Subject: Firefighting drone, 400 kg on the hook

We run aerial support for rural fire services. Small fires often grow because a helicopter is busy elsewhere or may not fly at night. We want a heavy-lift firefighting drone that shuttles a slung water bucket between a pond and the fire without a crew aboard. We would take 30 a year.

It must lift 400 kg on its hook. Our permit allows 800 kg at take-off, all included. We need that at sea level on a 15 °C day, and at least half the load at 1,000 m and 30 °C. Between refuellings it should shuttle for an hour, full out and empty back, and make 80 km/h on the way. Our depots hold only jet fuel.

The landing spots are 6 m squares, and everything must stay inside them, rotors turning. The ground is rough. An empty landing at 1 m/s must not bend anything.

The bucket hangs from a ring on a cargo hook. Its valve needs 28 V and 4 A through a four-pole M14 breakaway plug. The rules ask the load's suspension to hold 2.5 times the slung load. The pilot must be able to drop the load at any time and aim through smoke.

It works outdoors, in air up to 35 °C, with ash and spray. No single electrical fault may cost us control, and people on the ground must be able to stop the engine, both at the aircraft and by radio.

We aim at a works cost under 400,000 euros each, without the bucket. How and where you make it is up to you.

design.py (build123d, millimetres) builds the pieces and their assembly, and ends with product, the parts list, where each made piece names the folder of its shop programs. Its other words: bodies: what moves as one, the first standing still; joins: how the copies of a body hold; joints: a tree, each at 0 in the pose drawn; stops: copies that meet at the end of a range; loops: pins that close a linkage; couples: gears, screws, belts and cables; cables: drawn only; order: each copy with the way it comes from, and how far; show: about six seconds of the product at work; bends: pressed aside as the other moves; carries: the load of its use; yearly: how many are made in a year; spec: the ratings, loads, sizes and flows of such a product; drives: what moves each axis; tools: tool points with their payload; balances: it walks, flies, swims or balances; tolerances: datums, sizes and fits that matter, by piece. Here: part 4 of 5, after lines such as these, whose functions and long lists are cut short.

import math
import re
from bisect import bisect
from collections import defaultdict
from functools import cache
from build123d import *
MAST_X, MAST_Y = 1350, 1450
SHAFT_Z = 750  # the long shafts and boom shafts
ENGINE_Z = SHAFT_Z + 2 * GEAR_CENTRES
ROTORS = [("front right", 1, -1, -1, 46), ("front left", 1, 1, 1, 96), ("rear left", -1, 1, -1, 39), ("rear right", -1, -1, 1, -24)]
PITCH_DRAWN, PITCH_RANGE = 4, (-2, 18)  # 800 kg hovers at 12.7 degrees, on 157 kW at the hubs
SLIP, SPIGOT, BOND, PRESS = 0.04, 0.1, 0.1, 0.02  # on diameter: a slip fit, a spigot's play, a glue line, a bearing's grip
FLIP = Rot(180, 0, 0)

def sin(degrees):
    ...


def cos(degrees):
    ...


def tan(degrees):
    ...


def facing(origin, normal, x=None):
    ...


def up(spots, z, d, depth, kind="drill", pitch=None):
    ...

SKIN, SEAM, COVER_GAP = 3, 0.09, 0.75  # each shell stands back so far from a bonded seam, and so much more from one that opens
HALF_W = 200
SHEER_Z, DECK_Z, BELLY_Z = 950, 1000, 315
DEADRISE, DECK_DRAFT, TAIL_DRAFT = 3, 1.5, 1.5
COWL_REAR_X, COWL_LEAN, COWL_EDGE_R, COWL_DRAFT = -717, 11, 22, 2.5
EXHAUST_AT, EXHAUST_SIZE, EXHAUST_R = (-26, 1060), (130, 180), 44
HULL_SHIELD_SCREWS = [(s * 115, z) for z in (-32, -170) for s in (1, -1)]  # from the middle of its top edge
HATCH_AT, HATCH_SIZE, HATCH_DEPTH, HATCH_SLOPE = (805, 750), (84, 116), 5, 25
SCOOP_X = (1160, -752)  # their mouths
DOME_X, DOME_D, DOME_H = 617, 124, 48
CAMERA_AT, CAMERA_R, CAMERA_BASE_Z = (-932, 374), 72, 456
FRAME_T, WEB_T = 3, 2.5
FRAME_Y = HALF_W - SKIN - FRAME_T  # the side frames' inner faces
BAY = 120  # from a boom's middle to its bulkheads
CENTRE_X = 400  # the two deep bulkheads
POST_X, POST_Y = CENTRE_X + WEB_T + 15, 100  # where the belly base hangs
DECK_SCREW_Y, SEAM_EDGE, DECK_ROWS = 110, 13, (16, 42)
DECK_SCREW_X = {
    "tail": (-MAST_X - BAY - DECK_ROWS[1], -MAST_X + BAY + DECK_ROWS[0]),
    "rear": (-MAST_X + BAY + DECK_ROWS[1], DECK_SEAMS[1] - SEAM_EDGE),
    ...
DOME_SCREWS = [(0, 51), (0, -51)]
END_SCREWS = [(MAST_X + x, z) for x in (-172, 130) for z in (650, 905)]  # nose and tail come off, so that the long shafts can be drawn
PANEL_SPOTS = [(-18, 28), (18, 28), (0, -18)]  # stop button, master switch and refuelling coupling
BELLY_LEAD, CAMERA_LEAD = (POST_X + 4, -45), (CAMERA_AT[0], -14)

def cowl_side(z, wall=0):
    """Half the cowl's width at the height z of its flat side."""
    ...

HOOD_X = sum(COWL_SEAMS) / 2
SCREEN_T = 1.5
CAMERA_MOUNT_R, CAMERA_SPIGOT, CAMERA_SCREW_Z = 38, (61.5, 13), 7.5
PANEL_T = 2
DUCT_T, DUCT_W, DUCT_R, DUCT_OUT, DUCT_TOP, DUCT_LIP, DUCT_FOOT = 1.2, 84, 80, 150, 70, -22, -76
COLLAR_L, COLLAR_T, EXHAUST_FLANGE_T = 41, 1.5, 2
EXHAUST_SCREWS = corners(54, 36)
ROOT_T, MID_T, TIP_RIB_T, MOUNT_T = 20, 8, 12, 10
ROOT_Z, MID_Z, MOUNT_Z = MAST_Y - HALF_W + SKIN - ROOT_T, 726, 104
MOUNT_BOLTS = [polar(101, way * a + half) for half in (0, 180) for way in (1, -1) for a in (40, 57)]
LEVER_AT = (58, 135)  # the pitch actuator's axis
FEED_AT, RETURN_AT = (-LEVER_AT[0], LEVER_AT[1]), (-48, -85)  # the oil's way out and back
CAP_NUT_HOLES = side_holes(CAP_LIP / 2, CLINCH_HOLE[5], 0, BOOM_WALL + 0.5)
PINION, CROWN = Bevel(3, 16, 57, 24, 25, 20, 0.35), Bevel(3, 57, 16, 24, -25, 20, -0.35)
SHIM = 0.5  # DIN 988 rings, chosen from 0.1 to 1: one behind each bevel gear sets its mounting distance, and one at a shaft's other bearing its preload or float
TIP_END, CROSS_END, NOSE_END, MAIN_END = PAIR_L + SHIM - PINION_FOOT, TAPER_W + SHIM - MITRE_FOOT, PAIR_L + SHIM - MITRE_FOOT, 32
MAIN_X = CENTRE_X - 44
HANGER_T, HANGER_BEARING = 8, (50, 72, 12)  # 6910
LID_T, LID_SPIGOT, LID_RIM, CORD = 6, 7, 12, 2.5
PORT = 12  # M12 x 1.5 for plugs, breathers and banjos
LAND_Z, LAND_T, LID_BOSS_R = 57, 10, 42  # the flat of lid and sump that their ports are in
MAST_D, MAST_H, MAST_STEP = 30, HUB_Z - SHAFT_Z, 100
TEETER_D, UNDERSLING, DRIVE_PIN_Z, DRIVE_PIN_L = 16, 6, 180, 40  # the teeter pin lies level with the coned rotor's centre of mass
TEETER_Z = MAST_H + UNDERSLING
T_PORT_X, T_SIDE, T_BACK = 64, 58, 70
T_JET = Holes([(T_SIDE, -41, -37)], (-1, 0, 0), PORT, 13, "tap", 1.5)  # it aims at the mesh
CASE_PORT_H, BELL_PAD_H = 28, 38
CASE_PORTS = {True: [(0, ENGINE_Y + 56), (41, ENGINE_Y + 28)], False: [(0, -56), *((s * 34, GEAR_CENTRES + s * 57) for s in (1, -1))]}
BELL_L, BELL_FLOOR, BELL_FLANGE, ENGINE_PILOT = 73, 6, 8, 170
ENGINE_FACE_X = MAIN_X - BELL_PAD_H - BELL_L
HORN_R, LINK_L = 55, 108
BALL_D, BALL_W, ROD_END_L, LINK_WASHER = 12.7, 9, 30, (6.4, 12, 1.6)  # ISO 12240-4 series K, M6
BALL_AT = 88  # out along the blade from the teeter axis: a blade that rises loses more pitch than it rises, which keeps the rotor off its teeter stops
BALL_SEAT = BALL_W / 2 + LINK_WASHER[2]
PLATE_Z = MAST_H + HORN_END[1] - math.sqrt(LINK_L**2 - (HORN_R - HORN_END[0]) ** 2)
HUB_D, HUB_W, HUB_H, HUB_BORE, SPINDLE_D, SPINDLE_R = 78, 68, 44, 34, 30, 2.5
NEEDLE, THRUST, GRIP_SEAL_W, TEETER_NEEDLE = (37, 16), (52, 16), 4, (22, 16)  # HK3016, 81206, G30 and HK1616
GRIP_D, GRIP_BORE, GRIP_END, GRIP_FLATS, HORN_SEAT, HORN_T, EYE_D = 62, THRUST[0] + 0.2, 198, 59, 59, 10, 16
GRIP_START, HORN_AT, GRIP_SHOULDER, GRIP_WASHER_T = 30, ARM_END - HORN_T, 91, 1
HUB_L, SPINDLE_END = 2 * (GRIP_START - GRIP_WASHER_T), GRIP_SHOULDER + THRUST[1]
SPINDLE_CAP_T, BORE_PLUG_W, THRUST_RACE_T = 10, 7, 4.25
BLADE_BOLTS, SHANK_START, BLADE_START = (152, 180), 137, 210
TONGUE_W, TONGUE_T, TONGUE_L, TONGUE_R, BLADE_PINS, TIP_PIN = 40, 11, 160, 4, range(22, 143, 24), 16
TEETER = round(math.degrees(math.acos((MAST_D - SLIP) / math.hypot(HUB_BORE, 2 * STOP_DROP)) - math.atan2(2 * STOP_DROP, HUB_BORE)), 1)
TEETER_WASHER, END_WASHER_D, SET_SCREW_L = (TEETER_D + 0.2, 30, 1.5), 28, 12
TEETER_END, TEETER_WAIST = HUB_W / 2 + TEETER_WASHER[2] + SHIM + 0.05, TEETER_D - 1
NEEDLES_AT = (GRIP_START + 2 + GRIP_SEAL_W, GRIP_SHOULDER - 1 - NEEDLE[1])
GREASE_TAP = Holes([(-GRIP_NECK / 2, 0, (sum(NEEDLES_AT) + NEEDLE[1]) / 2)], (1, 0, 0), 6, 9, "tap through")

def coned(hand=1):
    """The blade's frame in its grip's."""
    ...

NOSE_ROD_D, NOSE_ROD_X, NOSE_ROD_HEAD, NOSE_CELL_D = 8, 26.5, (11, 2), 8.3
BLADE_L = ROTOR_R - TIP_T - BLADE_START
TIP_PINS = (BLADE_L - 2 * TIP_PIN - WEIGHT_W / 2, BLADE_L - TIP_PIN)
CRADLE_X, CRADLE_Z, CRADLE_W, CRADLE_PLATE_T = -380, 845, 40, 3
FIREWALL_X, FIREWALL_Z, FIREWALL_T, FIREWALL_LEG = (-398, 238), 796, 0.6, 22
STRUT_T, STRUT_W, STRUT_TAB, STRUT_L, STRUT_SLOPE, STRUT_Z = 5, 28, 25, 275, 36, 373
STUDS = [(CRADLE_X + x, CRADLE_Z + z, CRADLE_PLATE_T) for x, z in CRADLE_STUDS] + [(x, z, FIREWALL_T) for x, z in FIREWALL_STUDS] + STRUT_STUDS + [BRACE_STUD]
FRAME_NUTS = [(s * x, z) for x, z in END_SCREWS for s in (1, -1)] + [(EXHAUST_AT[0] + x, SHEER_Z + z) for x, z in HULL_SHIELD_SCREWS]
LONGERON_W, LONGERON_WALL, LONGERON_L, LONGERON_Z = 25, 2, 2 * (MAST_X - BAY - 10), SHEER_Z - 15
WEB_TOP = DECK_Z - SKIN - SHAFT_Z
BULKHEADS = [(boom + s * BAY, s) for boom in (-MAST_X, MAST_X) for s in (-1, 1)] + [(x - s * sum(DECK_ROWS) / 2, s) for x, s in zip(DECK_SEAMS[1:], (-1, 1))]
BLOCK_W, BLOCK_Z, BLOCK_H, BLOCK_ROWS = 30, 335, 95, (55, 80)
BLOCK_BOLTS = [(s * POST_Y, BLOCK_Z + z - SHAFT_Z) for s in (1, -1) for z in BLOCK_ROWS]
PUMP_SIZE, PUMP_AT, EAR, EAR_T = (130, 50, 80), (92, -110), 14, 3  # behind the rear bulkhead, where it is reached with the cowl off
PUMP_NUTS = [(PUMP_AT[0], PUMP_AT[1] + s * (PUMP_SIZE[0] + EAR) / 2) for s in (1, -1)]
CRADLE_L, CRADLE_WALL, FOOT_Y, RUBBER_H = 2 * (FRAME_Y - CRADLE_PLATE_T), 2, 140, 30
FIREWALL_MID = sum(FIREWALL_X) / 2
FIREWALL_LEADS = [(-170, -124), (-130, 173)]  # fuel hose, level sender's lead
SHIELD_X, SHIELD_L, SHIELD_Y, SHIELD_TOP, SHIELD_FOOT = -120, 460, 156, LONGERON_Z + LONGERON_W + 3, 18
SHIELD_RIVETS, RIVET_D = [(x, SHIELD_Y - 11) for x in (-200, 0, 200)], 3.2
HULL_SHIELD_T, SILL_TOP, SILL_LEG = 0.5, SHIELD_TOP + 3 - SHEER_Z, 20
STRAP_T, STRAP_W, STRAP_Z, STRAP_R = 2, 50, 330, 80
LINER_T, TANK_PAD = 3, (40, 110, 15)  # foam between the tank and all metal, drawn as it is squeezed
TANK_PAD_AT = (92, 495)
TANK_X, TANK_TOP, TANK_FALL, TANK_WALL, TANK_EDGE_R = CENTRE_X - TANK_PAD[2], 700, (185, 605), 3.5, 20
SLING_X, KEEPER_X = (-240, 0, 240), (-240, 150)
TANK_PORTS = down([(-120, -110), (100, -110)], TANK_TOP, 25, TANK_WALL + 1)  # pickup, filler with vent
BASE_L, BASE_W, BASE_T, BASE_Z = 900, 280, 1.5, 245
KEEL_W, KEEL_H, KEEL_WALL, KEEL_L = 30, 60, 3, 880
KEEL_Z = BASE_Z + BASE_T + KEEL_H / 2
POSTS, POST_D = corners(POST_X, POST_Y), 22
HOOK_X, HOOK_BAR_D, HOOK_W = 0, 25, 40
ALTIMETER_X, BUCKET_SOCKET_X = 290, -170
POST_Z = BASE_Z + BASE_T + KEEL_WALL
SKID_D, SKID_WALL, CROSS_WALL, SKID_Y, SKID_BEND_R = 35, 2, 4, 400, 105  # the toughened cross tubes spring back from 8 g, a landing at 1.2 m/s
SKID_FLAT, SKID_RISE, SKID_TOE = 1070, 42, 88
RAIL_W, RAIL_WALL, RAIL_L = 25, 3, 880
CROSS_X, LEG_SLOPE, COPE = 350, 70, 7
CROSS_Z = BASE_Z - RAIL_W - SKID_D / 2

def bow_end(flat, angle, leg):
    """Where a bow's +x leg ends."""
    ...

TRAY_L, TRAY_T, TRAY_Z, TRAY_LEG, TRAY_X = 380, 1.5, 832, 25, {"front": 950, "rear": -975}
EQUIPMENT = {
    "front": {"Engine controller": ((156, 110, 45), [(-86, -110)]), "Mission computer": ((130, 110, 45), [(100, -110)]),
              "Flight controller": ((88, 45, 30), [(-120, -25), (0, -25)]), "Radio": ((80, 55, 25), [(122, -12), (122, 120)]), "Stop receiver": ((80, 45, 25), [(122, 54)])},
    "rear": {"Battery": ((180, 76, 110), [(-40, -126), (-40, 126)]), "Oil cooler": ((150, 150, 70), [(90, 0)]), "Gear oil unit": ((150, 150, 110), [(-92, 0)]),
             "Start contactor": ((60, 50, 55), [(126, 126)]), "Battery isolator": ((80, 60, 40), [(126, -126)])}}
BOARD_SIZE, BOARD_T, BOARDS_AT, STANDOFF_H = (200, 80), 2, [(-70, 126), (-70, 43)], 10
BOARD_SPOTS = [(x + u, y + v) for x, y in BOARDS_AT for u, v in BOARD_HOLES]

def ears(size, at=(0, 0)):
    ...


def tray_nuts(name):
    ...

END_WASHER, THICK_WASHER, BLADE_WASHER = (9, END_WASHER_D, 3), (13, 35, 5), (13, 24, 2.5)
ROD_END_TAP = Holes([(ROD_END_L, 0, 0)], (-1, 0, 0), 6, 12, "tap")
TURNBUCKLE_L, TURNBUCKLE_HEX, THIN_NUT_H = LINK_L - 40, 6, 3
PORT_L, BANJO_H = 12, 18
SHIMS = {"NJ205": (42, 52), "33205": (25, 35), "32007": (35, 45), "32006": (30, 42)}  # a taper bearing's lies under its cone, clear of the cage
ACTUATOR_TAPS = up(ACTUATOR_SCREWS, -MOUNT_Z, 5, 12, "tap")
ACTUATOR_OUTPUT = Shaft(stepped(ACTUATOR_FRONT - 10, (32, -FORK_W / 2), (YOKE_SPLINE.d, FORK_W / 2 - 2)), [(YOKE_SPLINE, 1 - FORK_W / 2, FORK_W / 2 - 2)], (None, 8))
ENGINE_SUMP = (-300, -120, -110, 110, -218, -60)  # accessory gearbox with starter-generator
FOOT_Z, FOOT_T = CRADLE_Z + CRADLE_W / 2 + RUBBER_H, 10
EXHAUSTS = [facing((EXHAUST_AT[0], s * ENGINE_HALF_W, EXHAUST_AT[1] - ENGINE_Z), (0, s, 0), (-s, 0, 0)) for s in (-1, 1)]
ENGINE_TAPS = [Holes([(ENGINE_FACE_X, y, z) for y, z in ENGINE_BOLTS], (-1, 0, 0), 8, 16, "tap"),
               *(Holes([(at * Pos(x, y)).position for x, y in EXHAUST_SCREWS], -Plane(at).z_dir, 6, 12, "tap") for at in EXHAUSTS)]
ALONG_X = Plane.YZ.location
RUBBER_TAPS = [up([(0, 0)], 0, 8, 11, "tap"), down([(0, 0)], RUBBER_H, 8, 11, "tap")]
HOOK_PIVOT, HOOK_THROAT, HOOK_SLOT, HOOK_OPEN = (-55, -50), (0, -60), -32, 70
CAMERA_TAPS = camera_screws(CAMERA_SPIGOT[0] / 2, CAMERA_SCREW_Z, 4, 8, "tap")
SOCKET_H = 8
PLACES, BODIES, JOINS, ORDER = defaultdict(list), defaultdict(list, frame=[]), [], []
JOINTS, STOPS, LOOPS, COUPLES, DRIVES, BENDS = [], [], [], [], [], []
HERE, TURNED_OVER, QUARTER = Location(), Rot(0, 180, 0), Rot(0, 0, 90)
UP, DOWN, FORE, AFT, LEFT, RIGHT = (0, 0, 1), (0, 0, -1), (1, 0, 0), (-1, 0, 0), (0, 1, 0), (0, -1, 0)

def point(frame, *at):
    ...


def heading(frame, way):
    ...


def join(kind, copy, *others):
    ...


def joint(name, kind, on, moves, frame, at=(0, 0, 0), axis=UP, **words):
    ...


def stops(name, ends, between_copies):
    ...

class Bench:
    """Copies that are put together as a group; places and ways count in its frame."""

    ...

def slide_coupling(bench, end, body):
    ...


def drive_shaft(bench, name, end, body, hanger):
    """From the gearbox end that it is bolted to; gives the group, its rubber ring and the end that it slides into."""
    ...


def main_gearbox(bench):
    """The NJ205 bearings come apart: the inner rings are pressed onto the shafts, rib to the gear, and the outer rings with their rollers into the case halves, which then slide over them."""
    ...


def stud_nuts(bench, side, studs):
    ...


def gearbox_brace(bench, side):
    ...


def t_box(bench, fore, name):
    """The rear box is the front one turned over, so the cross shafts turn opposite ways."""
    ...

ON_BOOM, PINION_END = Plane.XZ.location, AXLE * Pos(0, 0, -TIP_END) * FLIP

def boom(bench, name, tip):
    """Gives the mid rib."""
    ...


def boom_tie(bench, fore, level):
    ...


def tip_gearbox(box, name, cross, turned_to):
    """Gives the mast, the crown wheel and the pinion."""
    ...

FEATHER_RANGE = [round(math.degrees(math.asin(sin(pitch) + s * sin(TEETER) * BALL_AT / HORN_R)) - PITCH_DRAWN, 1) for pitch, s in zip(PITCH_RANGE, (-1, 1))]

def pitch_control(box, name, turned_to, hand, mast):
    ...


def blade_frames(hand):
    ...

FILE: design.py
def fit_grip(head, k, at, blade):
    grip = head.group(f"grip {k}", at, blade)
    grip_copy = grip.put("Grip")
    grip.put("Pitch horn", Pos(0, 0, HORN_AT), DOWN, press=grip_copy)
    for z, way in zip(NEEDLES_AT, (DOWN, UP)):
        grip.put("Needle bearing", Pos(0, 0, z), way, press=grip_copy)
    grip.put("Grip seal", Pos(0, 0, NEEDLES_AT[0] - GRIP_SEAL_W), DOWN, press=grip_copy)
    grip.screws("Grease nipple", GREASE_TAP.heads())
    head.put("Grip washer", at * Pos(0, 0, HUB_L / 2))
    head.take(grip)
    head.step([head.copy("Thrust bearing race", at * Pos(0, 0, GRIP_SHOULDER), blade), head.copy("Thrust bearing", at * Pos(0, 0, GRIP_SHOULDER))], at=at)
    head.put("Spindle cap", at * Pos(0, 0, SPINDLE_END))
    head.screws("Spindle screw M16x35, class 12.9, thread lock", [at * Pos(0, 0, SPINDLE_END + SPINDLE_CAP_T)])
    head.put("Bore plug", at * Pos(0, 0, SHANK_START - 1 - BORE_PLUG_W), body=blade, press=grip_copy)


def pitch_link(bench, name, k, lower, upper):
    """Between its two balls. Turned and locked, it tracks its blade."""
    link, sleeve, blade = f"{name} link {k}", f"{name} sleeve", f"{name} blade {k}"
    rod = bench.group(link, Plane(lower.position, x_dir=upper.position - lower.position, z_dir=Plane(lower).z_dir).location, link)
    rod.put("Turnbuckle", Pos(LINK_L / 2, 0, 0) * ALONG_X)
    for at, hand, body in ((HERE, "", sleeve), (Pos(LINK_L, 0, 0) * Rot(0, 0, 180), ", left hand", blade)):
        rod.put("Link nut" + hand, at * Pos(ROD_END_L, 0, 0) * ALONG_X, DOWN, 30)
        rod.step([rod.copy("Rod end" + hand, at), rod.copy("Rod end ball" + hand, at, body)], AFT, 40, at)
    bench.take(rod, heading(rod.frame.inverse() * lower, FORE), 60)
    for at, body in ((lower, sleeve), (upper, blade)):
        bench.put("Link washer", at * Pos(0, 0, -BALL_SEAT), FORE, 30, body)
        bench.screws("Screw M6x22", [at * Pos(0, 0, BALL_W / 2)], body)
    joint(link, "ball", sleeve, link, rod.frame, axis=FORE, range={"tilt": [-5, 5], "lean": [-5, 5], "turn": [-5, 5]})
    LOOPS.append({"between": [link, blade], "type": "ball", "at": point(upper, 0, 0, 0), "axis": heading(upper, UP)})


def rotor_head(bench, name, mast, hand, mast_copy):
    rotor, hub, teeter = (f"{name} {part}" for part in ("rotor", "hub", "teeter"))
    head, pitched = bench.group(f"{name} head", mast, hub), Rot(0, 0, hand * PITCH_DRAWN)
    hub_copy = head.put("Hub", blade_frames(1)[0])
    sides = [facing((0, 0, TEETER_Z), way) for way in (LEFT, RIGHT)]
    for at in sides:
        head.put("Teeter bearing", at * Pos(0, 0, HUB_W / 2 - TEETER_NEEDLE[1]), travel=30, press=hub_copy)
    BENDS.append([head.put("Teeter buffer", Pos(0, 0, MAST_H - HUB_H / 2), DOWN, 30, glue=hub_copy), mast_copy])
    joint(teeter, "hinge", rotor, hub, mast * sides[0], range=[-TEETER, TEETER], holds_by="load")
    stops(teeter, (-TEETER, TEETER), [hub_copy, mast_copy])
    for k, at in enumerate(blade_frames(hand), 1):
        fit_grip(head, k, at * pitched, blade := f"{name} blade {k}")
        joint(blade, "hinge", hub, blade, mast * at, (0, 0, GRIP_START), (0, 0, hand), range=FEATHER_RANGE)
    bench.take(head, travel=100)
    bench.put("Teeter pin", mast * sides[0], travel=100, body=rotor)
    bench.screws("Set screw M8x12, thread lock", [mast * Pos(0, 0, TEETER_Z + TEETER_WAIST / 2 + SET_SCREW_L)], rotor)
    for at in sides:
        bench.put("Teeter washer", mast * at * Pos(0, 0, TEETER_END - SHIM - TEETER_WASHER[2]), travel=30, body=rotor)
        bench.put("Teeter shim", mast * at * Pos(0, 0, TEETER_END - SHIM), travel=30, body=rotor)
        bench.end_screw(mast * at * Pos(0, 0, TEETER_END), 8, rotor)
    for k, at in enumerate(blade_frames(hand), 1):
        pitch_link(bench, name, k, mast * at * Pos(HORN_R, hand * (PLATE_Z - MAST_H), BALL_AT), mast * at * pitched * Pos(HORN_R, 0, BALL_AT))


def blades(bench, name, mast, hand):
    for k, at in enumerate(blade_frames(hand), 1):
        blade = bench.group(f"{name} blade {k}", mast * at * Rot(0, 0, hand * PITCH_DRAWN), f"{name} blade {k}")
        root = blade.put("Blade root", Rot(0, 0, 90 - 90 * hand))
        foil = blade.group("aerofoil", coned(hand))
        spar = foil.put("Blade", glue=root)
        foil.put("Nose rod", Pos(NOSE_ROD_X, 0), DOWN, 1000, glue=spar)
        core = foil.put("Blade core", way=AFT, travel=30, glue=spar)
        for side in (HERE, FLIP):
            foil.put("Blade skin", Pos(0, 0, BLADE_L / 2) * side, LEFT, 30, glue=[spar, core])
        blade.take(foil, travel=300)
        for z in BLADE_PINS:
            blade.put("Blade pin", coned(hand) * facing((0, -9, z), LEFT), press=root)
        blade.put("Balance weight", coned(hand) * Pos(0, 0, TIP_PINS[0]))
        blade.put("Blade tip", coned(hand) * Pos(0, 0, BLADE_L), glue=spar)
        for z in TIP_PINS:
            blade.put("Blade pin", coned(hand) * facing((0, -9, z), LEFT), press=spar)
        bench.take(blade, travel=100)
        for part, s, above in (("Blade bolt M12x80", hand, 0), ("Blade washer", -hand, 0), ("Blade nut", -hand, BLADE_WASHER[2])):
            bench.screws(part, [blade.frame * facing((0, s * (GRIP_FLATS / 2 + above), z), (0, s, 0), FORE) for z in BLADE_BOLTS], blade.body)

def side_frame(bench, side):
    frame = bench.group(f"{'left' if side > 0 else 'right'} frame")
    copy = frame.put("Side frame", Pos(0, side * (FRAME_Y + FRAME_T / 2) + FRAME_T / 2, 0) * ON_BOOM)
    for x, z, _ in STUDS:
        frame.put("Stud", facing((x, side * (FRAME_Y + FRAME_T), z), (0, -side, 0)), DOWN, 30, press=copy)
    for x, z in FRAME_NUTS:
        frame.put("Clinch nut", facing((x, side * FRAME_Y, z), (0, -side, 0)), travel=20, press=copy)
    bench.take(frame, (0, side, 0), 100)
    return copy


def strut_frames(side):
    """From the hard point along each strut, with y outboard."""
    ways = [Vector(fore * cos(STRUT_SLOPE), 0, sin(STRUT_SLOPE)) for fore in (1, -1)]
    return [facing((math.copysign(POST_X, way.X), side * (POST_Y + BLOCK_W / 2), STRUT_Z), way.cross(Vector(0, side, 0)), way) for way in ways]


def belly_struts(bench, side):
    bench.step([bench.copy("Belly strut", at) for at in strut_frames(side)], RIGHT, 100)


def bulkheads(bench):
    """Gives the bulkheads, and the hanger plates by the end of the aircraft that they serve."""
    copies, hangers = [], {}
    for k, (x, s) in enumerate(BULKHEADS + [(s * CENTRE_X, s) for s in (1, -1)]):
        group, centre = bench.group(f"bulkhead {k + 1}", facing((x, 0, SHAFT_Z), (s, 0, 0), (0, s, 0))), abs(x) == CENTRE_X
        copies.append(group.put(("Front bulkhead" if s > 0 else "Rear bulkhead") if centre else "Bulkhead"))
        for row in (row for row in DECK_ROWS if any(x + s * row in xs for xs in DECK_SCREW_X.values())):
            for y in (DECK_SCREW_Y, -DECK_SCREW_Y):
                group.put("Clinch nut", facing((y, WEB_TOP - WEB_T, row), RIGHT), travel=20, press=copies[-1])
        if x in HANGER_X.values():
            hangers[s] = group.put("Hanger plate", Pos(0, 0, WEB_T), glue=copies[-1])
        if centre:
            for y in (POST_Y, -POST_Y):
                group.put("Hard point", facing((y, BLOCK_Z - SHAFT_Z, WEB_T + BLOCK_W / 2), LEFT, UP), FORE)
            group.screws("Screw M8x20", [Pos(*at) * FLIP for at in BLOCK_BOLTS])
            for side in (1, -1):
                group.put("Tank pad", Pos(side * TANK_PAD_AT[0], TANK_PAD_AT[1] - SHAFT_Z, 0) * FLIP, travel=30, glue=copies[-1])
            for at in PUMP_NUTS * (s < 0):
                group.put("Clinch nut", Pos(*at) * FLIP, travel=20, press=copies[-1])
        bench.take(group, (-s, 0, 0), 500)
    return copies, hangers


HANGER_X = {1: BULKHEADS[-1][0], -1: -CENTRE_X}
ACROSS = facing((0, 0, 0), FORE, LEFT)


def tank_bay(bench):
    """Gives the straps that are bonded to the side frames."""
    tank = bench.group("tank")
    tank_copy = tank.put("Fuel tank")
    for name, head in zip(("Fuel pickup", "Filler union"), TANK_PORTS.heads()):
        tank.put(name, head, travel=400, press=tank_copy)
    straps = []
    for x in SLING_X:
        liner = tank.put("Sling liner", Pos(x, 0, STRAP_Z + STRAP_T) * ACROSS, RIGHT)
        straps.append(tank.put("Tank sling", Pos(x, 0, STRAP_Z) * ACROSS, RIGHT, glue=liner))
    for x in KEEPER_X:
        liner = tank.put("Keeper liner", Pos(x, 0, TANK_TOP))
        straps.append(tank.put("Tank keeper", Pos(x, 0, TANK_TOP + LINER_T) * ACROSS, LEFT, glue=liner))
    bench.take(tank, RIGHT, 500)
    bench.put("Firewall", Pos(FIREWALL_MID, 0, FIREWALL_Z), RIGHT, 500)
    for at in FIREWALL_LEADS:
        bench.grommet("Firewall grommet", Pos(*at, FIREWALL_Z))
    cradle = bench.group("cradle", Pos(CRADLE_X, 0, CRADLE_Z))
    tube = cradle.put("Engine cradle")
    for s in (1, -1):
        cradle.put("Cradle plate", facing((0, s * CRADLE_L / 2, 0), (0, s, 0), FORE), weld=tube)  # TIG fillet
    for s in (1, -1):
        cradle.put("Engine mount", Pos(0, s * FOOT_Y, CRADLE_W / 2))
        cradle.screws("Screw M8x12", [Pos(0, s * FOOT_Y, CRADLE_W / 2 - CRADLE_WALL) * FLIP])
    bench.take(cradle, RIGHT, 500)
    return straps


def hull(bench, frames):
    """Gives the two middle shells, right and left. Toughened acrylic bonds them, and bears their growth on the aluminium."""
    shells = []
    for side, name in ((-1, "right"), (1, "left")):
        shells.append(bench.put(f"Hull {name}", way=(0, side, 0), glue=[frames[side], *shells]))
        bench.grommet("Grommet", Pos(BELLY_LEAD[0], -side * BELLY_LEAD[1], BELLY_Z - BELLY_LEAD[1] * tan(DEADRISE)))
    for fore, name in ((1, "Nose"), (-1, "Tail")):
        end = bench.group(name.lower())
        end.put(f"{name} left", way=LEFT, glue=end.put(f"{name} right"))
        bench.take(end, DOWN, 500)
        bench.cover_screws([facing((fore * x, side * (HALF_W - SKIN), z), (0, side, 0)) for x, z in END_SCREWS for side in (1, -1)])
    return shells


def undercarriage(bench):
    base = bench.group("belly base")
    base_copy = base.put("Belly base", Pos(0, 0, BASE_Z))
    hook = bench.group("hook", Pos(HOOK_X, 0, KEEL_Z) * ON_BOOM)
    hook.put("Hook bar")
    unit = hook.step([hook.copy("Cargo hook"), hook.copy("Load beam", body="load beam")])
    for at in (HERE, TURNED_OVER):
        hook.put("Hook spacer", at)
        beam = hook.copy("Keel beam", at * Pos(0, 0, POST_Y) * Rot(-90, 0, 0))
        hook.step([beam], at=at)
        join("glue", beam, base_copy)
        hook.end_screw(at * Pos(0, 0, POST_Y + KEEL_W / 2), 12)
    base.take(hook, LEFT)
    base.step([base.copy("Belly post", Pos(x, y, POST_Z)) for x, y in POSTS])
    base.put("Radar altimeter", Pos(ALTIMETER_X, 0, BASE_Z + BASE_T), glue=base_copy)
    base.put("Bucket socket", Pos(BUCKET_SOCKET_X, 0, BASE_Z) * FLIP)
    base.put("Coupling nut", Pos(BUCKET_SOCKET_X, 0, BASE_Z + BASE_T))
    bench.take(base, DOWN)
    # The hook's own latch holds its beam; a solenoid trips it, the load opens the beam and a spring shuts it
    joint("hook", "hinge", "frame", "load beam", hook.frame, (*HOOK_PIVOT, 0), DOWN, range=[0, HOOK_OPEN], holds_by=unit)
    stops("hook", (0, HOOK_OPEN), unit)
    skids, toes = bench.group("skid frame"), []  # TIG welded
    rails = skids.step([skids.copy("Skid rail", Pos(0, s * POST_Y, BASE_Z - RAIL_W / 2)) for s in (1, -1)])
    tubes = [skids.put("Cross tube", facing((s * CROSS_X, 0, CROSS_Z), AFT, LEFT), LEFT, weld=rails) for s in (1, -1)]
    for s in (1, -1):
        at, (x, y) = Pos(0, s * SKID_Y, SKID_D / 2) * ON_BOOM, bow_end(SKID_FLAT, SKID_RISE, SKID_TOE)
        skid = skids.put("Skid", at, (0, -sin(LEG_SLOPE), -s * cos(LEG_SLOPE)), weld=tubes)
        toes += [(at * facing((end * x, y, 0), (end * cos(SKID_RISE), sin(SKID_RISE), 0)), skid) for end in (1, -1)]
    for at, skid in toes:
        skids.put("Skid plug", at, travel=30, press=skid)
    for side, rail in zip((1, -1), rails):
        for end in (1, -1):
            skids.put("Rail plug", facing((end * RAIL_L / 2, side * POST_Y, BASE_Z - RAIL_W / 2), (end, 0, 0), UP), travel=30, press=rail)
    bench.take(skids, DOWN)
    bench.screws("Screw M10x110", [Pos(x, y, BASE_Z - RAIL_WALL) * FLIP for x, y in POSTS])


def camera(bench, shells):
    base = Pos(CAMERA_AT[0], 0, CAMERA_BASE_Z)
    bench.put("Camera mount", way=DOWN, travel=200, glue=shells)
    unit = bench.step([bench.copy("Camera base", base), bench.copy("Camera ball", Pos(CAMERA_AT[0], 0, CAMERA_AT[1]), "camera")], DOWN, 100)
    for holes in CAMERA_TAPS:
        bench.screws("Camera screw M4x12, nylon patch", [base * head for head in holes.heads(CAMERA_MOUNT_R - 1 - CAMERA_SPIGOT[0] / 2)])
    joint("camera pan", "hinge", "frame", "camera", base, range=[-170, 170])
    DRIVES.append({"joint": "camera pan", "by": unit, "rated": 1, "peak": 2, "speed": 60})


PANEL = facing((HATCH_AT[0], HATCH_DEPTH - HALF_W, HATCH_AT[1]), RIGHT, FORE)


def ground_panel(bench, shell):
    panel = bench.group("ground panel", PANEL)
    panel.put("Ground panel", glue=shell)
    for spot, name, nut in zip(PANEL_SPOTS, ("Stop button", "Master switch", "Refuelling coupling"), ("Button nut", "Button nut", "Coupling nut")):
        panel.put(name, Pos(*spot, PANEL_T))
        panel.put(nut, Pos(*spot) * FLIP)
    bench.take(panel, travel=100)


def fit_tray(bench, name, frames):
    shelf = bench.group(f"{name} tray", Pos(TRAY_X[name], 0, TRAY_Z))
    copy = shelf.put("Avionics tray" if name == "front" else "Battery tray", glue=frames)
    for x, y in tray_nuts(name):
        shelf.put("Clinch nut", Pos(x, y) * FLIP, travel=20, press=copy)
    for at in BOARD_SPOTS * (name == "front"):
        shelf.put("Standoff", Pos(*at), DOWN, 30, press=copy)
    bench.take(shelf)


def equipment(bench, name):
    shelf = Bench(name, Pos(TRAY_X[name], 0, TRAY_Z), steps=bench.steps)
    if name == "front":
        shelf.step([shelf.copy("Power board", Pos(*at, STANDOFF_H)) for at in BOARDS_AT])
        shelf.screws("Screw M3x8", [Pos(*at, STANDOFF_H + BOARD_T) for at in BOARD_SPOTS])
    for case, (_, places) in EQUIPMENT[name].items():
        shelf.step([shelf.copy(case, Pos(x, y, TRAY_T)) for x, y in places])
    shelf.screws("Screw M5x10", [Pos(x, y, TRAY_T + EAR_T) for x, y in tray_nuts(name)])


PUMP = facing((-CENTRE_X - WEB_T, 0, SHAFT_Z), AFT, RIGHT) * Pos(*PUMP_AT) * QUARTER


def fuel_pump(bench):
    bench.steps.append({"put": [bench.copy("Fuel pump", PUMP)], "path": [[-170, 0, 0], [0, 0, 700]]})
    bench.lowered("Screw M5x10", [PUMP * Pos(x, y, EAR_T) for x, y in ears(PUMP_SIZE)], 200)


def heat_shield(bench, side):
    at = facing((SHIELD_X, 0, FIREWALL_Z + FIREWALL_T), (side, 0, 0), (0, side, 0))
    bench.put("Heat shield", at, LEFT)
    bench.screws("Rivet", [Pos(SHIELD_X + x, side * y, FIREWALL_Z + 2 * FIREWALL_T) for x, y in SHIELD_RIVETS])


def hull_shield(bench, side):
    panel = bench.group(f"{'left' if side > 0 else 'right'} hull shield", facing((EXHAUST_AT[0], side * HALF_W, SHEER_Z), (0, -side, 0), (side, 0, 0)))
    panel.put("Shield insulation", Pos(0, 0, HULL_SHIELD_T), travel=30, glue=panel.put("Hull shield"))
    bench.take(panel, DOWN, 60)
    bench.cover_screws([panel.frame * Pos(*at, SKIN) * FLIP for at in HULL_SHIELD_SCREWS])


def engine(bench):
    unit = bench.group("engine", Pos(0, 0, ENGINE_Z))
    parts = unit.step([unit.copy("Turboshaft"), unit.copy("Turboshaft output", Pos(ENGINE_FACE_X, 0, 0) * ALONG_X, "engine output")])
    bench.take(unit, travel=500, first=(-40, 0, 0))
    for head in ENGINE_TAPS[0].heads(BELL_FLANGE):
        bench.put("Screw M8x20", unit.frame * head, travel=25)
    bench.screws("Screw M8x20", [Pos(CRADLE_X, s * FOOT_Y, FOOT_Z + FOOT_T) for s in (1, -1)])
    DRIVES.insert(0, {"joint": "engine output", "by": parts, "rated": 262, "peak": 288, "speed": 5978 * 6})


def covers(bench):
    for name, piece in (("tail", "Tail deck"), ("rear", "Rear deck"), ("front", "Front deck"), ("cowl", "Cowl right")):
        cover = bench.group(f"{name} cover")
        copy = cover.put(piece)
        if name in ("front", "rear"):
            cover.put("Scoop", Pos(SCOOP_X[name == "rear"], 0, DECK_Z + BOND / 2) * Rot(0, 0, 180 * (name == "rear")), glue=copy)
        if name == "cowl":
            halves = {-1: copy, 1: cover.put("Cowl left", way=LEFT, glue=copy)}
            for s in (1, -1):
                cover.put("Vent screen", Pos(0, s * (cowl_side(SHEER_Z, SKIN) - SCREEN_T / 2 - BOND), SHEER_Z) * Rot(90 + s * COWL_DRAFT, 0, 0), (0, 0, s), 60, glue=halves[s])
            cover.put("Intake duct", way=FORE, glue=list(halves.values()))
            hood = cover.put("Engine hood", Pos(HOOD_X, 0, SHEER_Z) * ALONG_X, RIGHT, glue=list(halves.values()))
            nose = cover.put("Cowl nose", glue=hood)
            cover.put("Satellite antenna", Pos(DOME_X, 0, DECK_Z), glue=nose)
            cover.put("Dome", Pos(DOME_X, 0, DECK_Z))
            cover.screws("Dome screw 4.2x13", [Pos(DOME_X, y, DECK_Z - SKIN) * FLIP for _, y in DOME_SCREWS])
        bench.take(cover)
        bench.cover_screws([Pos(x, s * DECK_SCREW_Y, DECK_Z - SKIN) for key, xs in DECK_SCREW_X.items() if name in key for x in xs for s in (1, -1)])
    for k, at in enumerate(EXHAUSTS, 1):
        elbow = bench.group(f"exhaust {k}", Pos(0, 0, ENGINE_Z) * at)  # TIG welded
        plate = elbow.put("Exhaust flange")
        sideways = facing((0, 0, EXHAUST_FLANGE_T), AFT, UP)
        hood = elbow.put("Exhaust hood", sideways, FORE, weld=plate)
        cheeks = [elbow.put("Exhaust cheek", sideways * Pos(0, 0, z), FORE, weld=[plate, hood]) for z in (DUCT_W / 2 - DUCT_T, -DUCT_W / 2)]
        elbow.put("Exhaust floor", sideways * Pos(0, DUCT_FOOT, 0) * Rot(-90, 0, 0), FORE, weld=[plate, *cheeks])
        elbow.put("Exhaust collar", Pos(0, 0, EXHAUST_FLANGE_T), weld=plate)
        bench.take(elbow, travel=150)
        bench.screws("Exhaust screw M6x12, wire-locked", [elbow.frame * Pos(x, y, EXHAUST_FLANGE_T) for x, y in EXHAUST_SCREWS])


def tip_frame(fore, side):
    """The mast is z, and y points outboard."""
    return Pos(fore * MAST_X, side * MAST_Y, SHAFT_Z) * Rot(0, 0, 90 - 90 * side)


def parked(bearing):
    """The nearest bearing at which the crown wheel has a tooth toward the pinion."""
    step = 360 / CROWN.teeth
    return Rot(0, 0, 90 + step * round((bearing - 90) / step))


def aircraft():
    bench = Bench("", steps=ORDER)
    frames = {1: side_frame(bench, 1)}
    belly_struts(bench, 1)
    webs, hangers = bulkheads(bench)
    webs += tank_bay(bench)
    belly_struts(bench, -1)
    frames[-1] = side_frame(bench, -1)
    for side, frame in frames.items():
        join("glue", frame, *webs)
        stud_nuts(bench, side, STUDS[:-1])
        bench.screws("Screw M8x20", [at * facing((0, STRUT_T, 0), LEFT) for at in strut_frames(side)])
    for fore, end in main_gearbox(bench).items():
        hanger = abs(HANGER_X[fore] - end.position.X) + WEB_T + HANGER_T / 2
        shaft, rubber, far_end = drive_shaft(bench, "front" if fore > 0 else "rear", end, "long shafts", hanger)
        shaft.take(slide_coupling(shaft, far_end, "long shafts"), DOWN)
        bench.take(shaft, travel=1900)
        join("press", rubber, hangers[fore])
        bench.couple(end, "long shafts", 32)
    for side in frames:
        gearbox_brace(bench, side)
    shells = hull(bench, frames)
    undercarriage(bench)
    camera(bench, shells)
    ground_panel(bench, shells[0])
    ribs = {name: boom(bench, name, tip_frame(fore, side)) for name, fore, side, _, _ in ROTORS}
    for fore, name in ((1, "front"), (-1, "rear")):
        boom_tie(bench, fore, -1)
        t_box(bench, fore, name)
        boom_tie(bench, fore, 1)
        fit_tray(bench, name, list(frames.values()))
    for side, frame in frames.items():
        bench.put("Longeron", Pos(0, side * (FRAME_Y - LONGERON_W / 2), LONGERON_Z + LONGERON_W / 2), glue=frame)
        heat_shield(bench, side)
        hull_shield(bench, side)
    for name, fore, side, hand, bearing in ROTORS:
        unit, cross = bench.group(f"{name} drive", tip_frame(fore, side)), f"{name.split()[0]} cross shaft"
        mast, *gears = tip_gearbox(unit, name, cross, parked(bearing))
        COUPLES.append({"follows": f"{name} rotor", "drive": cross, "ratio": -side * PINION.teeth / CROWN.teeth, "between": gears})
        pitch_control(unit, name, parked(bearing), hand, mast)
        shaft, rubber, _ = drive_shaft(unit, "boom", PINION_END, cross, MID_Z + MID_T / 2 - TIP_END)
        unit.take(shaft)
        unit.couple(PINION_END, cross)
        bench.take(unit, LEFT, 1500)
        join("press", rubber, ribs[name])
        on_boom = unit.frame * ON_BOOM
        bench.screws("Screw M8x22", [on_boom * Pos(x, y, MOUNT_Z) * FLIP for x, y in MOUNT_BOLTS])
        bench.put("Boom cap", on_boom, DOWN)
        bench.cover_screws([on_boom * holes.heads()[0] for holes in CAP_NUT_HOLES])
        rotor_head(bench, name, unit.frame * parked(bearing), hand, mast)
    engine(bench)
    fuel_pump(bench)
    for name in TRAY_X:
        equipment(bench, name)
    covers(bench)
    for name, fore, side, hand, bearing in ROTORS:
        blades(bench, name, tip_frame(fore, side) * parked(bearing), hand)


aircraft()

# ================================================================ harness and hoses
# Two 28 V rails, left and right, each with its own battery and power board. The engine's generator (26 A) charges both through a diode isolator, so neither feeds the other or the starter.
# They carry 22 A together in cruise, and either can carry all, 37 A at most, through its battery's 40 A fuse and a 10 mm cable. Each branch has a fuse and a latched plug, and each data line is a CAN pair of its own to that side's flight controller.
#   the master switch wakes both batteries; the left one feeds the starter through a 200 A fuse, the start contactor and a 14 mm cable; the engine controller closes that contactor
#   four pitch actuators, 6 A at peak, each with two windings, drivers and encoders, and a brake that holds without power: one 6 mm cable from each rail, power and data
#   engine controller 1.5 A, gear oil unit 6 A, oil cooler's fan 2 A: a cable from each rail, joined by diodes in the unit
#   two fuel pumps, each with its stop valve, 1.5 A: one on each rail, through that board's stop relay; either feeds the engine
#   the stop button and the radio stop receiver each open both relays, so the engine loses its fuel
#   a flight controller with its radio on each rail, 1 A; left: hook 4 A, stop receiver 0.2 A; right: bucket socket 4 A, mission computer with camera 3.5 A
#   speed pickup, fuel level and engine sensors: to the engine controller; satellite antenna: to the first flight controller; altimeter 0.2 A: to the second
# The ties that hold the cables and hoses to each rib and bulkhead are left out
BRANCHES = [("rear left", "rear right", "engine", "payload", "front left", "front right"), ("oil", "fan", "avionics", "mission", "stop", "fuel")]
PLUGS = {**{name: (-77 + 27 * k, y) for row, y in zip(BRANCHES, (28, -28)) for k, name in enumerate(row)}, "battery": (0, 0), "data": (90, 0)}
PICKUP_AT = (CASE_PORTS[True][1][0], SHAFT_Z + CASE_PORTS[True][1][1])
CABLES = []


def cable(d, *route, finish="black rubber"):
    """Along straight runs through the route's corners."""
    points, through = [Vector(p) for p in route], []
    for k, (a, b) in enumerate(zip(points, points[1:])):
        way = (b - a).normalized()
        ease = min(4.5 * d, (b - a).length * (0.9 if k in (0, len(points) - 2) else 0.48))
        through += [["frame", [round(c, 1) for c in p], [round(c, 3) for c in way]] for p in (a + way * ease * (k > 0), b - way * ease * (k < len(points) - 2))]
    CABLES.append({"d": d, "finish": finish, "through": through})


def rising(foot, z):
    return [foot, (*foot[:2], z)]


def plug(side, name, z):
    x, y = BOARDS_AT[side < 0]
    return rising((TRAY_X["front"] + x + PLUGS[name][0], y + PLUGS[name][1], TRAY_Z + STANDOFF_H + BOARD_T), z)


def socket(case, z, k=0, aside=(0, 0)):
    name = next(name for name in EQUIPMENT if case in EQUIPMENT[name])
    size, places = EQUIPMENT[name][case]
    return rising((TRAY_X[name] + places[k][0] + aside[0], places[k][1] + aside[1], TRAY_Z + TRAY_T + size[2] + SOCKET_H), z)[::-1]


def lane(side, k, end):
    """Aft along one wall as far as end: through the bulkheads' windows, and behind the heat shield."""
    y, z = side * (138 + 11 * (k % 3)), 872 + 12 * (k // 3)
    return [p for p in ((720, y, z), (330, y, z), (170, y + side * 28, z), (-500, y + side * 28, z), (-650, y, z), (-770, y, z)) if p[0] >= end]


def in_boom(fore, side, at, inward):
    """A point on the way through a boom's ribs, so far inward from the mast."""
    return point(tip_frame(fore, side), at[0], -inward, at[1])


def to_actuator(fore, side, y, rail):
    """From the bulkhead's window through the boom's ribs."""
    at = (LEVER_AT[0], LEVER_AT[1] + 3.2 * rail)
    x, _, z = in_boom(fore, side, at, 0)
    return [(fore * (MAST_X - BAY - 40), y, z + 30 + 2 * rail), (x, y, z), in_boom(fore, side, at, MOUNT_Z - 5)]


def to_belly(x, y):
    """From the front tray down through the belly's grommet."""
    lead = (BELLY_LEAD[0] + x, BELLY_LEAD[1] + y)
    return [(760, -70 + 2 * y, 902), (500 + 2 * x, -70 + 2 * y, 902), (500 + 2 * x, -70 + 2 * y, 520), (*lead, 420), (*lead, 285)]


RED, HOSE, BETWEEN_CASES = "red rubber", "grey rubber", 81.5
for rail in (1, -1):
    right, aside = rail < 0, (0, 5 * rail)
    for side, name in ((1, "left"), (-1, "right")):
        y = 55 * side
        cable(6, *plug(rail, f"front {name}", 930 + 8 * rail), (1100, y, 930 + 8 * rail), *to_actuator(1, side, y, rail))
        y, z = BETWEEN_CASES * side, 922 + 5 * rail
        across = [(-805 + 5 * rail, -y, z + 15), (-805 + 5 * rail, y, z + 15)] if side != rail else [(-860, y, z)]
        cable(6, *plug(rail, f"rear {name}", 912 + 6 * side), *lane(rail, 7 + (side == rail), -770), *across, *to_actuator(-1, side, y, rail))
    cable(10, *plug(rail, "battery", 930), *lane(rail, 4, -770), (-860, rail * 131, 990), *socket("Battery", 990, not right, aside), finish=RED)
    cable(8, *socket("Battery isolator", 982, 0, (-4, 5 * rail))[::-1], *socket("Battery", 982, not right, (3, -5 * rail)), finish=RED)
    cable(6, *plug(rail, "oil", 896), *lane(rail, 5, -770), (-840, rail * 60, 975), *socket("Gear oil unit", 975, 0, aside))
    cable(5, *plug(rail, "fan", 904), *lane(rail, 6, -770), (-830, rail * 60, 955), *socket("Oil cooler", 955, 0, aside))
    x, y, z = point(PUMP, 5 * rail, 0, PUMP_SIZE[2] + SOCKET_H)
    cable(5, *plug(rail, "fuel", 940), *lane(rail, 3, -500), (-560, rail * 176, 870), (-560, rail * 176, z), (-540, y, z), (x, y, z))
    cable(4, *plug(rail, "stop", 890), *socket("Stop receiver", 890, 0, (-5, 4 * rail)))
    cable(5, *plug(rail, "engine", 950 + 4 * rail), *socket("Engine controller", 950 + 4 * rail, 0, (6, 3 * rail)))
    cable(5, *plug(rail, "avionics", 894), *socket("Flight controller", 894, right, (-4, 6)))
    cable(7, *plug(rail, "data", 900), *socket("Flight controller", 900, right, (5, 4)))
    cable(5, *socket("Flight controller", 908, right, (4, -6))[::-1], *socket("Radio", 908, not right))
    cable(5, *plug(rail, "mission", 915), *socket("Mission computer" if right else "Stop receiver", 915, 0, (4, 4)))
cable(10, (ENGINE_SUMP[0], -62, 875), (-480, -62, 878), (-560, -62, 898), (-690, -110, 915), (-760, -126, 925), *socket("Battery isolator", 925, 0, (6, 0)), finish=RED)
cable(14, (TRAY_X["rear"] + 50, 126, 868), (TRAY_X["rear"] + 96, 126, 868), finish=RED)
cable(14, (TRAY_X["rear"] + 156, 112, 872), (-520, 104, 880), (ENGINE_SUMP[0], 96, 880), finish=RED)
cable(4, (ENGINE_SUMP[0], 80, 880), (-520, 86, 880), (-780, 100, 915), *socket("Start contactor", 915))
cable(4, point(PANEL, *PANEL_SPOTS[1], PANEL_T - 22), (HATCH_AT[0] + PANEL_SPOTS[1][0], -100, 800), (745, -100, 800), (745, -100, 872), *lane(-1, 1, -770), (-870, -112, 968), *socket("Battery", 968, 0, (-7, 4)))
cable(4, *socket("Battery", 970, 1, (-8, 0))[::-1], *socket("Battery", 970, 0, (-8, 0)))
cable(5, *socket("Stop receiver", 925, 0, (4, -4))[::-1], (820, -45, 925), (735, -45, 925), (735, -45, 778), (HATCH_AT[0] + PANEL_SPOTS[0][0], -120, 778), point(PANEL, *PANEL_SPOTS[0], PANEL_T - 22))
cable(5, *socket("Mission computer", 905, 0, (-5, 4))[::-1], *socket("Flight controller", 905, 1, (-3, -7)))
cable(6, *socket("Mission computer", 915, 0, (0, -6))[::-1], (790, -160, 900), *lane(-1, 2, -650), (-760, -160, 872), (-760, -160, 640), (*CAMERA_LEAD, 600), (*CAMERA_LEAD, CAMERA_BASE_Z + CAMERA_SPIGOT[1]))
cable(4, *socket("Flight controller", 945, 0, (-6, -3))[::-1], (760, 40, 945), (DOME_X, 40, 945), (DOME_X, 0, 970), (DOME_X, 0, DECK_Z))
cable(10, *socket("Engine controller", 935, 0, (-5, -3))[::-1], (770, -118, 935), (700, -118, 880), (330, -118, 860), (100, -118, 835), (-40, -40, 830), (ENGINE_SUMP[1], -40, 830))
cable(4, *socket("Engine controller", 940, 0, (0, 8))[::-1], (720, -60, 940), (520, -60, 940), (450, *PICKUP_AT), (MAIN_X + CASE_PORT_H + 14, *PICKUP_AT))
cable(4, *socket("Engine controller", 935, 0, (-7, 6))[::-1], *lane(1, 0, 150), (*FIREWALL_LEADS[1], 872), (*FIREWALL_LEADS[1], 716), (TANK_PORTS.mouths[0].X, -80, 716))
cable(6, *plug(1, "payload", 945), *to_belly(-1.5, 3.2), (190, -41, 285), (140, 0, 285), (HOOK_X + 80, 0, 285))
cable(6, *plug(-1, "payload", 920), *to_belly(-1.5, -3.2), (100, -55, 304), (-100, -55, 304), (BUCKET_SOCKET_X, 0, 304), (BUCKET_SOCKET_X, 0, BASE_Z + 20))
cable(5, *socket("Flight controller", 912, 1, (-8, 0))[::-1], *to_belly(3.8, 0), (ALTIMETER_X, -20, 300), (ALTIMETER_X, -20, BASE_Z + BASE_T + 30))
# fuel from the coupling to the tank, and from its pickup through the pumps to the engine; the tank's vent; the engine's oil to its cooler and back
cable(8, (TANK_PORTS.mouths[1].X, -110, TANK_TOP + 32), (TANK_PORTS.mouths[1].X, -110, 770), (330, -143, 760), (460, -143, 760), (460, -60, 600), (BELLY_LEAD[0], -BELLY_LEAD[1], 420), (BELLY_LEAD[0], -BELLY_LEAD[1], BASE_Z - 5), finish=HOSE)
cable(16, point(PANEL, *PANEL_SPOTS[2], PANEL_T - 32), (HATCH_AT[0], -112, 732), (680, -120, 732), (480, -140, 725), (330, -140, 725), (200, -110, 718), (TANK_PORTS.mouths[1].X + 20, -110, 718), finish=HOSE)
PUMP_IN, PUMP_OUT = (point(PUMP, x, 0, PUMP_SIZE[2]) for x in (25, 50))
cable(10, (TANK_PORTS.mouths[0].X - 30, -110, 720), (-230, -110, 720), (-330, -143, 730), (-530, -143, 730), (-530, *PUMP_IN[1:]), PUMP_IN, finish=HOSE)
cable(10, PUMP_OUT, (-545, *PUMP_OUT[1:]), (-545, -143, 755), (-300, -143, 755), (*FIREWALL_LEADS[0], 755), (*FIREWALL_LEADS[0], 850), (-40, -124, 850), (-40, -45, 850), (ENGINE_SUMP[1], -45, 850), finish=HOSE)
for y in (-42, -60):
    cable(12, (TRAY_X["rear"] + 165, y, 880), (-670, y, 880), (-520, y - 42, 875), (ENGINE_SUMP[0], y - 42, 875), finish=HOSE)


def from_oil_unit(port, y, z):
    """Out of its back, and down behind the tray to y and z."""
    x = TRAY_X["rear"] - 167
    return [(x, *port), (x - 45, *port), (x - 45, y, z)]

def oil_hoses(fore):
    """To one T-box and its two tip boxes. A tee beside the T-box shares out the feed; each box has its own return, under the shafts."""
    x, y = lambda beyond: fore * (MAST_X + beyond), lambda out: fore * out
    tee, jet, under = (x(-75), y(128), 756), SHAFT_Z + fore * (T_SIDE + BANJO_H / 2), SHAFT_Z - T_PORT_X - BANJO_H / 2
    cable(10, *from_oil_unit((y(42), 905), *tee[1:]), tee, finish=HOSE)
    cable(8, tee, (*tee[:2], jet), (x(T_JET.mouths[0].Y), y(80), jet), (x(T_JET.mouths[0].Y), T_JET.mouths[0].Z + y(8.5), jet), finish=HOSE)
    cable(10, *from_oil_unit((y(42), 885), y(128), 740), (x(-85), y(128), 740), (x(-65), y(115), under - 15), (x(0), y(100), under - 10), (x(0), y(8.5), under), finish=HOSE)
    for side in (1, -1):
        tip, near = tip_frame(fore, side), side == fore
        on_tip = lambda *route: [point(tip, *p) for p in route]
        root, fork = in_boom(fore, side, FEED_AT, MAST_Y - 130), on_tip((FEED_AT[0], -80, FEED_AT[1]))
        cable(8, tee, (x(-90), y(80), 860), *[(root[0], -y(20), 860)] * (not near), root, *fork, finish=HOSE)
        cable(6, *fork, *on_tip((FEED_AT[0], -68, LAND_Z + BANJO_H / 2), (-8.5, -68, LAND_Z + BANJO_H / 2)), finish=HOSE)
        cable(6, *fork, *on_tip((FEED_AT[0], 49.5, 78), (-8.5, 49.5, 78)), finish=HOSE)
        root, z = in_boom(fore, side, RETURN_AT, MAST_Y - 165), 752 if near else 738
        start = [*from_oil_unit((y(24), z + 150), y(156), z), (x(-95), y(156), z), *([(x(-70), y(95), 665)] if near else [(x(-85), y(150), 650), (root[0], 0, 650)]), root]
        cable(8, *start, *on_tip((RETURN_AT[0], -500, RETURN_AT[1]), (-22, -170, -112), (-22, -85, -112), (-60, -30, -85), (-50, 0, -66), (-45, 31.5, -66)), finish=HOSE)


# All seven gearboxes run dry-sump, and shed 6 kW into oil that the gear oil unit feeds, draws back and cools
BANJO_X = MAIN_X - CASE_PORT_H - BANJO_H / 2
MAIN_RETURN, UPPER_JET, LOWER_JET = ((BANJO_X, -x, SHAFT_Z + y) for x, y in CASE_PORTS[False])
beside = lambda banjo, y: (banjo[0], banjo[1] + y, banjo[2])
cable(10, *from_oil_unit((60, 905), 142, 764), (255, 142, 764), beside(LOWER_JET, 86), beside(LOWER_JET, 8.5), finish=HOSE)
cable(8, beside(LOWER_JET, -8.5), beside(LOWER_JET, -114), beside(UPPER_JET, -46), beside(UPPER_JET, -8.5), finish=HOSE)
cable(10, *from_oil_unit((60, 885), 142, 748), (230, 142, 748), beside(MAIN_RETURN, 100), beside(MAIN_RETURN, 8.5), finish=HOSE)
for end in (1, -1):
    oil_hoses(end)


# ================================================================ pieces
GREY, BLACK, WHITE = "#4a4845 paint", "black paint", "white paint"
AL_SHEET, AL_PLAIN, AL_STRONG = "aluminium 5052-H32", "aluminium 6061-T6", "aluminium 7075-T6"
GEAR_STEEL, SHAFT_STEEL, TUBE_STEEL, STAINLESS = "case-hardening steel 16MnCr5", "alloy steel 42CrMo4", "structural steel S355", "stainless steel 304"
MADE = [
    ("PC-ABS", GREY, "Tail right, Tail left, Hull right, Hull left, Nose right, Nose left, Tail deck, Rear deck, Front deck, Boom cap"),
    ("PC", GREY, "Cowl right, Cowl left, Cowl nose"),
    ("PA12", GREY, "Scoop, Dome, Camera mount, Intake duct"),
    ("PA12", WHITE, "Blade tip"),
    ("HDPE", "white plastic", "Fuel tank"),
    ("FR4", "green plastic", "Power board"),
    (AL_SHEET, GREY, "Boom skin, Engine hood"),
    (AL_SHEET, BLACK, "Vent screen, Ground panel, Belly base"),
    (AL_SHEET, "aluminium", "Bulkhead, Front bulkhead, Rear bulkhead, Tank sling, Tank keeper, Avionics tray, Battery tray, T stay, Belly strut, Gearbox brace"),
    (AL_PLAIN, "aluminium", "Side frame, Longeron, Boom tie, Root rib, Mid rib, Tip rib, Hanger plate, Hard point, Keel beam, Belly post, Hook spacer, Boom shaft, Front shaft, Rear shaft, Mount plate, "
                            "Tip housing, Tip lid, Sump, Cartridge, T housing, T lid, T nose, Front case, Rear case, Bell housing"),
    (AL_PLAIN, "black anodised", "Bearing keeper"),
    (AL_STRONG, "aluminium", "Tube flange, Hanger sleeve, Pitch lever, Pitch collar"),
    (AL_STRONG, "black anodised", "Pitch sleeve, Pitch plate, Pitch horn, Grip, Blade root"),
    ("aluminium 6063-T6", WHITE, "Blade"),
    (AL_SHEET, WHITE, "Blade skin"),
    ("foam", "white plastic", "Blade core"),
    ("steel C45", "zinc steel", "Nose rod"),
    ("rubber PU", "black rubber", "Teeter buffer"),
    (GEAR_STEEL, "steel", "Pinion, Crown wheel, Mitre gear, Input mitre, Main gear, Idler gear"),
    (GEAR_STEEL, "blackened steel", "Hub, Teeter pin"),
    ("brass C360", "brass", "Balance weight"),
    (SHAFT_STEEL, "steel", "Cross shaft, T input shaft, Output shaft, Input shaft, Idler shaft, Bearing spacer, Spindle cap"),
    (SHAFT_STEEL, "blackened steel", "Mast, Yoke, Spline stub, Clutch drum, Hook bar"),
    (SHAFT_STEEL, BLACK, "Cross tube"),
    (TUBE_STEEL, BLACK, "Skid, Skid rail, Engine cradle, Cradle plate"),
    (STAINLESS, "stainless steel", "Firewall, Heat shield, Exhaust hood, Exhaust cheek, Exhaust floor"),
    (STAINLESS, GREY, "Hull shield"),
    ("ceramic fibre board", "white plastic", "Shield insulation"),
    (STAINLESS, BLACK, "Exhaust flange, Exhaust collar")]


def male(d, pitch, z0, z1):
    return [{"male": True, "d": d, "pitch": pitch, "from": [0, 0, z0], "to": [0, 0, z1]}]


def female(*sets):
    return [{**thread, "from": list(thread["from"]), "to": list(thread["to"])} for holes in sets for thread in holes.threads()]


def unit(bought, grams, finish="steel", **words):
    return {"bought": bought, "grams": grams, "finish": finish, **words}


PORT_THREAD = male(PORT, 1.5, 0, -PORT_L)
ENGINE_NAME = "turboshaft engine (gas turbine motor) 164 kW 5978 rpm, 180 kW for take-off, with 28 V 720 W starter-generator and speed sensor"
ACTUATOR_NAME = "duplex brushless rotary servo actuator 28 V 45 N m with gearbox, holding brake, two drivers and absolute encoders"
HOOK_NAME = "electric cargo hook 28 V 1000 kg with solenoid latch, return spring, load cell and position sensor"
CAMERA_NAME = "infrared camera turret 28 V 20 W with pan servo and encoder"
BEARING_NAMES = {"NJ205": ("cylindrical roller bearing NJ205 E", 140), "33205": ("tapered roller bearing 33205", 220), "32007": ("tapered roller bearing 32007", 225),
                 "32006": ("tapered roller bearing 32006", 170), "6908": ("sealed ball bearing 6908", 110), "6910": ("shielded ball bearing 6910", 135)}
ROD_END_NAME = "rod end ISO 12240-4 K M6, female, PTFE-lined"
BOUGHT = {
    **{name: {"bought": "ISO4762 " + name.split()[1].rstrip(",")} for name in PLACES if name.startswith("Screw M")},
    **{name: {"bought": f"ORING {name.split()[1]}x{CORD}"} for name in PLACES if name.startswith("O-ring")},
    **{f"Bearing {size} {name} ring": unit(text, round(grams * share)) for size, (text, grams) in BEARING_NAMES.items() for name, share in (("inner", 0.45), ("outer", 0.55))},
    **{f"Shim {bore}x{outside}": unit(f"shim ring DIN 988 {bore} x {outside} x {SHIM}", round((outside**2 - bore**2) * SHIM / 162, 1)) for bore, outside in SHIMS.values()},
    "Cover screw M5x10, nylon patch": {"bought": "ISO7380 M5x10", "finish": "blackened steel"},
    "Limiter": unit("flanged compression limiter 5.3 x 7 x 3.3", 1, "blackened steel"),
    "Camera screw M4x12, nylon patch": {"bought": "ISO7380 M4x12", "finish": "blackened steel"},
    "Dome screw 4.2x13": {"bought": "TAPPING 4.2x13"},
    "Exhaust screw M6x12, wire-locked": {"bought": "ISO4762 M6x12", "finish": "stainless steel"},
    "Spindle screw M16x35, class 12.9, thread lock": {"bought": "ISO4762 M16x35", "finish": "blackened steel"},
    "Set screw M8x12, thread lock": {"bought": "ISO4026 M8x12"},
    "Blade bolt M12x80": unit("close-tolerance hexagon bolt M12 x 80 with 60 of plain shank, class 10.9", 85, "blackened steel", threads=male(12, 1.75, -60, -80)),
    "Blade washer": {"bought": "ISO7089 M12", "finish": "blackened steel"},
    "Link washer": {"bought": "ISO7089 M6"},
    "Link nut": {"bought": "ISO4035 M6"},
    "Link nut, left hand": unit("thin nut DIN 439 M6, left hand", 1.4, threads=female(up([(0, 0)], 0, 6, THIN_NUT_H, "tap through"))),
    "Turnbuckle": unit(f"turnbuckle rod M6 x {TURNBUCKLE_L}, right and left hand", 16, threads=[t for s in (1, -1) for t in male(6, 1, s * TURNBUCKLE_HEX / 2, s * TURNBUCKLE_L / 2)]),
    **{"Rod end" + hand: unit(ROD_END_NAME + hand, 21, "blackened steel", threads=female(ROD_END_TAP)) for hand in ("", ", left hand")},
    **{"Rod end ball" + hand: unit(ROD_END_NAME + hand, 5) for hand in ("", ", left hand")},
    "Drive pin": {"bought": f"ISO2338 8x{DRIVE_PIN_L}"},
    "Rib pin": unit("stainless spring pin ISO 8752 4 x 10", 0.6, "stainless steel"),
    "Rivet": {"bought": "RIVET 3.2x1.2", "finish": "stainless steel"},
    "Blade pin": {"bought": "ISO2338 8x18"},
    "Blade nut": {"bought": "ISO7040 M12", "finish": "blackened steel"},
    "Lock nut M6": {"bought": "ISO7040 M6"},
    "Clinch nut": {"bought": "CLINCH M5"},
    "Stud": {"bought": "STUD M6x18"},
    "Standoff": {"bought": f"STANDOFF M3x{STANDOFF_H}"},
    "Dowel": {"bought": "ISO2338 8x16"},
    "Shaft pin": {"bought": "ISO2338 8x45"},
    "Button nut": {"bought": "ISO4035 M12x1"},
    "Coupling nut": {"bought": "ISO4035 M14x1.5"},
    "Stop button": unit("sealed emergency stop button 12 mm, 28 V 2 A, two poles, normally closed", 20, "black plastic", threads=male(12, 1, 0, -22)),
    "Master switch": unit("sealed key switch 12 mm, 28 V 2 A", 20, "black plastic", threads=male(12, 1, 0, -22)),
    "Skid plug": unit("ribbed tube plug for 35 x 2", 8, "black plastic", material="LDPE"),
    "Rail plug": unit("ribbed square tube plug for 25 x 25 x 3", 4, "black plastic", material="LDPE"),
    "End washer": unit("washer DIN 440 M8", 13),
    "Thick washer": unit("hardened washer DIN 6340 M12", 32, "blackened steel"),
    "Grip washer": unit("shim ring DIN 988 35 x 45 x 1", 5),
    "Teeter washer": unit("PTFE-lined thrust washer 16 x 30 x 1.5", 5, "bronze"),
    "Teeter shim": unit("laminated stainless peel shim ring 16 x 28 x 0.5", 2),
    "Retaining ring": unit("spiral retaining ring 40 x 0.8", 3, "blackened steel", flexible=True),
    "Sleeve bush": unit("PTFE-lined bush 30 x 34 x 15", 23, "bronze"),
    "Needle bearing": unit("drawn cup needle bearing HK3016", 31),
    "Teeter bearing": unit("sealed drawn cup needle bearing HK1616 2RS", 15),
    "Thrust bearing": unit("cylindrical roller thrust bearing 81206", 85),
    "Thrust bearing race": unit("cylindrical roller thrust bearing 81206", 45),
    "Grip seal": unit("lip seal G 30 x 37 x 4 NBR", 3, "black rubber", material="rubber NBR"),
    "Bore plug": unit("end cap seal 52 x 7 NBR", 15, "black rubber", material="rubber NBR"),
    "Grease nipple": unit("grease nipple DIN 71412 A M6", 3, threads=male(6, 1, 0, -5.5)),
    "Tank pad": unit("closed-cell NBR foam pad 40 x 110 x 20", 10, "black rubber", material="foam"),
    "Sling liner": unit("closed-cell NBR foam strip 50 x 4, 620 long", 18, "black rubber", material="foam"),
    "Keeper liner": unit("closed-cell NBR foam strip 50 x 4, 330 long", 10, "black rubber", material="foam"),
    "Shaft seal": unit("lip seal 32 x 52 x 7 FKM", 15, "black rubber", material="rubber FKM"),
    "Mast seal": unit("lip seal 35 x 47 x 7 FKM", 10, "black rubber", material="rubber FKM"),
    "Hanger rubber": unit("lipped bearing cushion ring 72 x 92 x 16 NBR", 42, "black rubber", material="rubber NBR"),
    "Grommet": unit("cable grommet 20 x 14 EPDM", 3, "black rubber", material="rubber EPDM"),
    "Firewall grommet": unit("cable grommet 20 x 14 FKM for thin sheet", 3, "black rubber", material="rubber FKM"),
    "Disc pack": unit("stainless disc pack for 4 M8 bolts on 66, 200 N m", 85, "stainless steel"),
    "Sprag clutch": unit("flanged sprag clutch 100 x 22 with splined bore, six M6 on 86, 450 N m", 1050),
    "Drain plug": unit("magnetic drain plug M12 x 1.5 with face seal", 18, threads=PORT_THREAD),
    "Breather": unit("breather vent M12 x 1.5 with face seal", 16, "brass", threads=PORT_THREAD),
    "Speed pickup": unit("Hall speed sensor M12 x 1.5 with face seal", 30, threads=male(PORT, 1.5, 0, -14)),
    "Jet banjo": unit("banjo fitting M12 x 1.5 with oil jet and bonded seals", 45, threads=PORT_THREAD),
    "Return banjo": unit("banjo fitting M12 x 1.5 with chip magnet and bonded seals", 45, threads=PORT_THREAD),
    "Turboshaft": unit(ENGINE_NAME, 56000, "stainless steel", threads=female(*ENGINE_TAPS)),
    "Turboshaft output": unit(ENGINE_NAME, 700),
    "Engine mount": unit("elastomer mount 40 x 30 with two M8 inserts", 85, "black rubber", threads=female(*RUBBER_TAPS)),
    "Pitch actuator": unit(ACTUATOR_NAME, 1200, "black anodised", threads=female(ACTUATOR_TAPS)),
    "Actuator output": unit(ACTUATOR_NAME, 200, threads=female(*ACTUATOR_OUTPUT.holes)),
    "Cargo hook": unit(HOOK_NAME, 1500, BLACK),
    "Load beam": unit(HOOK_NAME, 300, "blackened steel"),
    "Camera base": unit(CAMERA_NAME, 250, GREY, threads=female(*CAMERA_TAPS)),
    "Camera ball": unit(CAMERA_NAME, 1250, "#6b5a50 paint"),
    "Fuel pickup": unit("fuel pickup tube with strainer, capacitive level sender and expanding bung", 300, "aluminium"),
    "Fuel pump": unit("twin in-line fuel pumps 28 V 40 W each, with filter, water drain and two stop valves", 1400, "aluminium"),
    "Bucket socket": unit("sealed breakaway socket M14 x 1.5, four poles, 28 V 5 A", 35, "black anodised", threads=male(14, 1.5, 0, -20)),
    "Filler union": unit("tank filler union with vent valve and expanding bung", 140, "aluminium"),
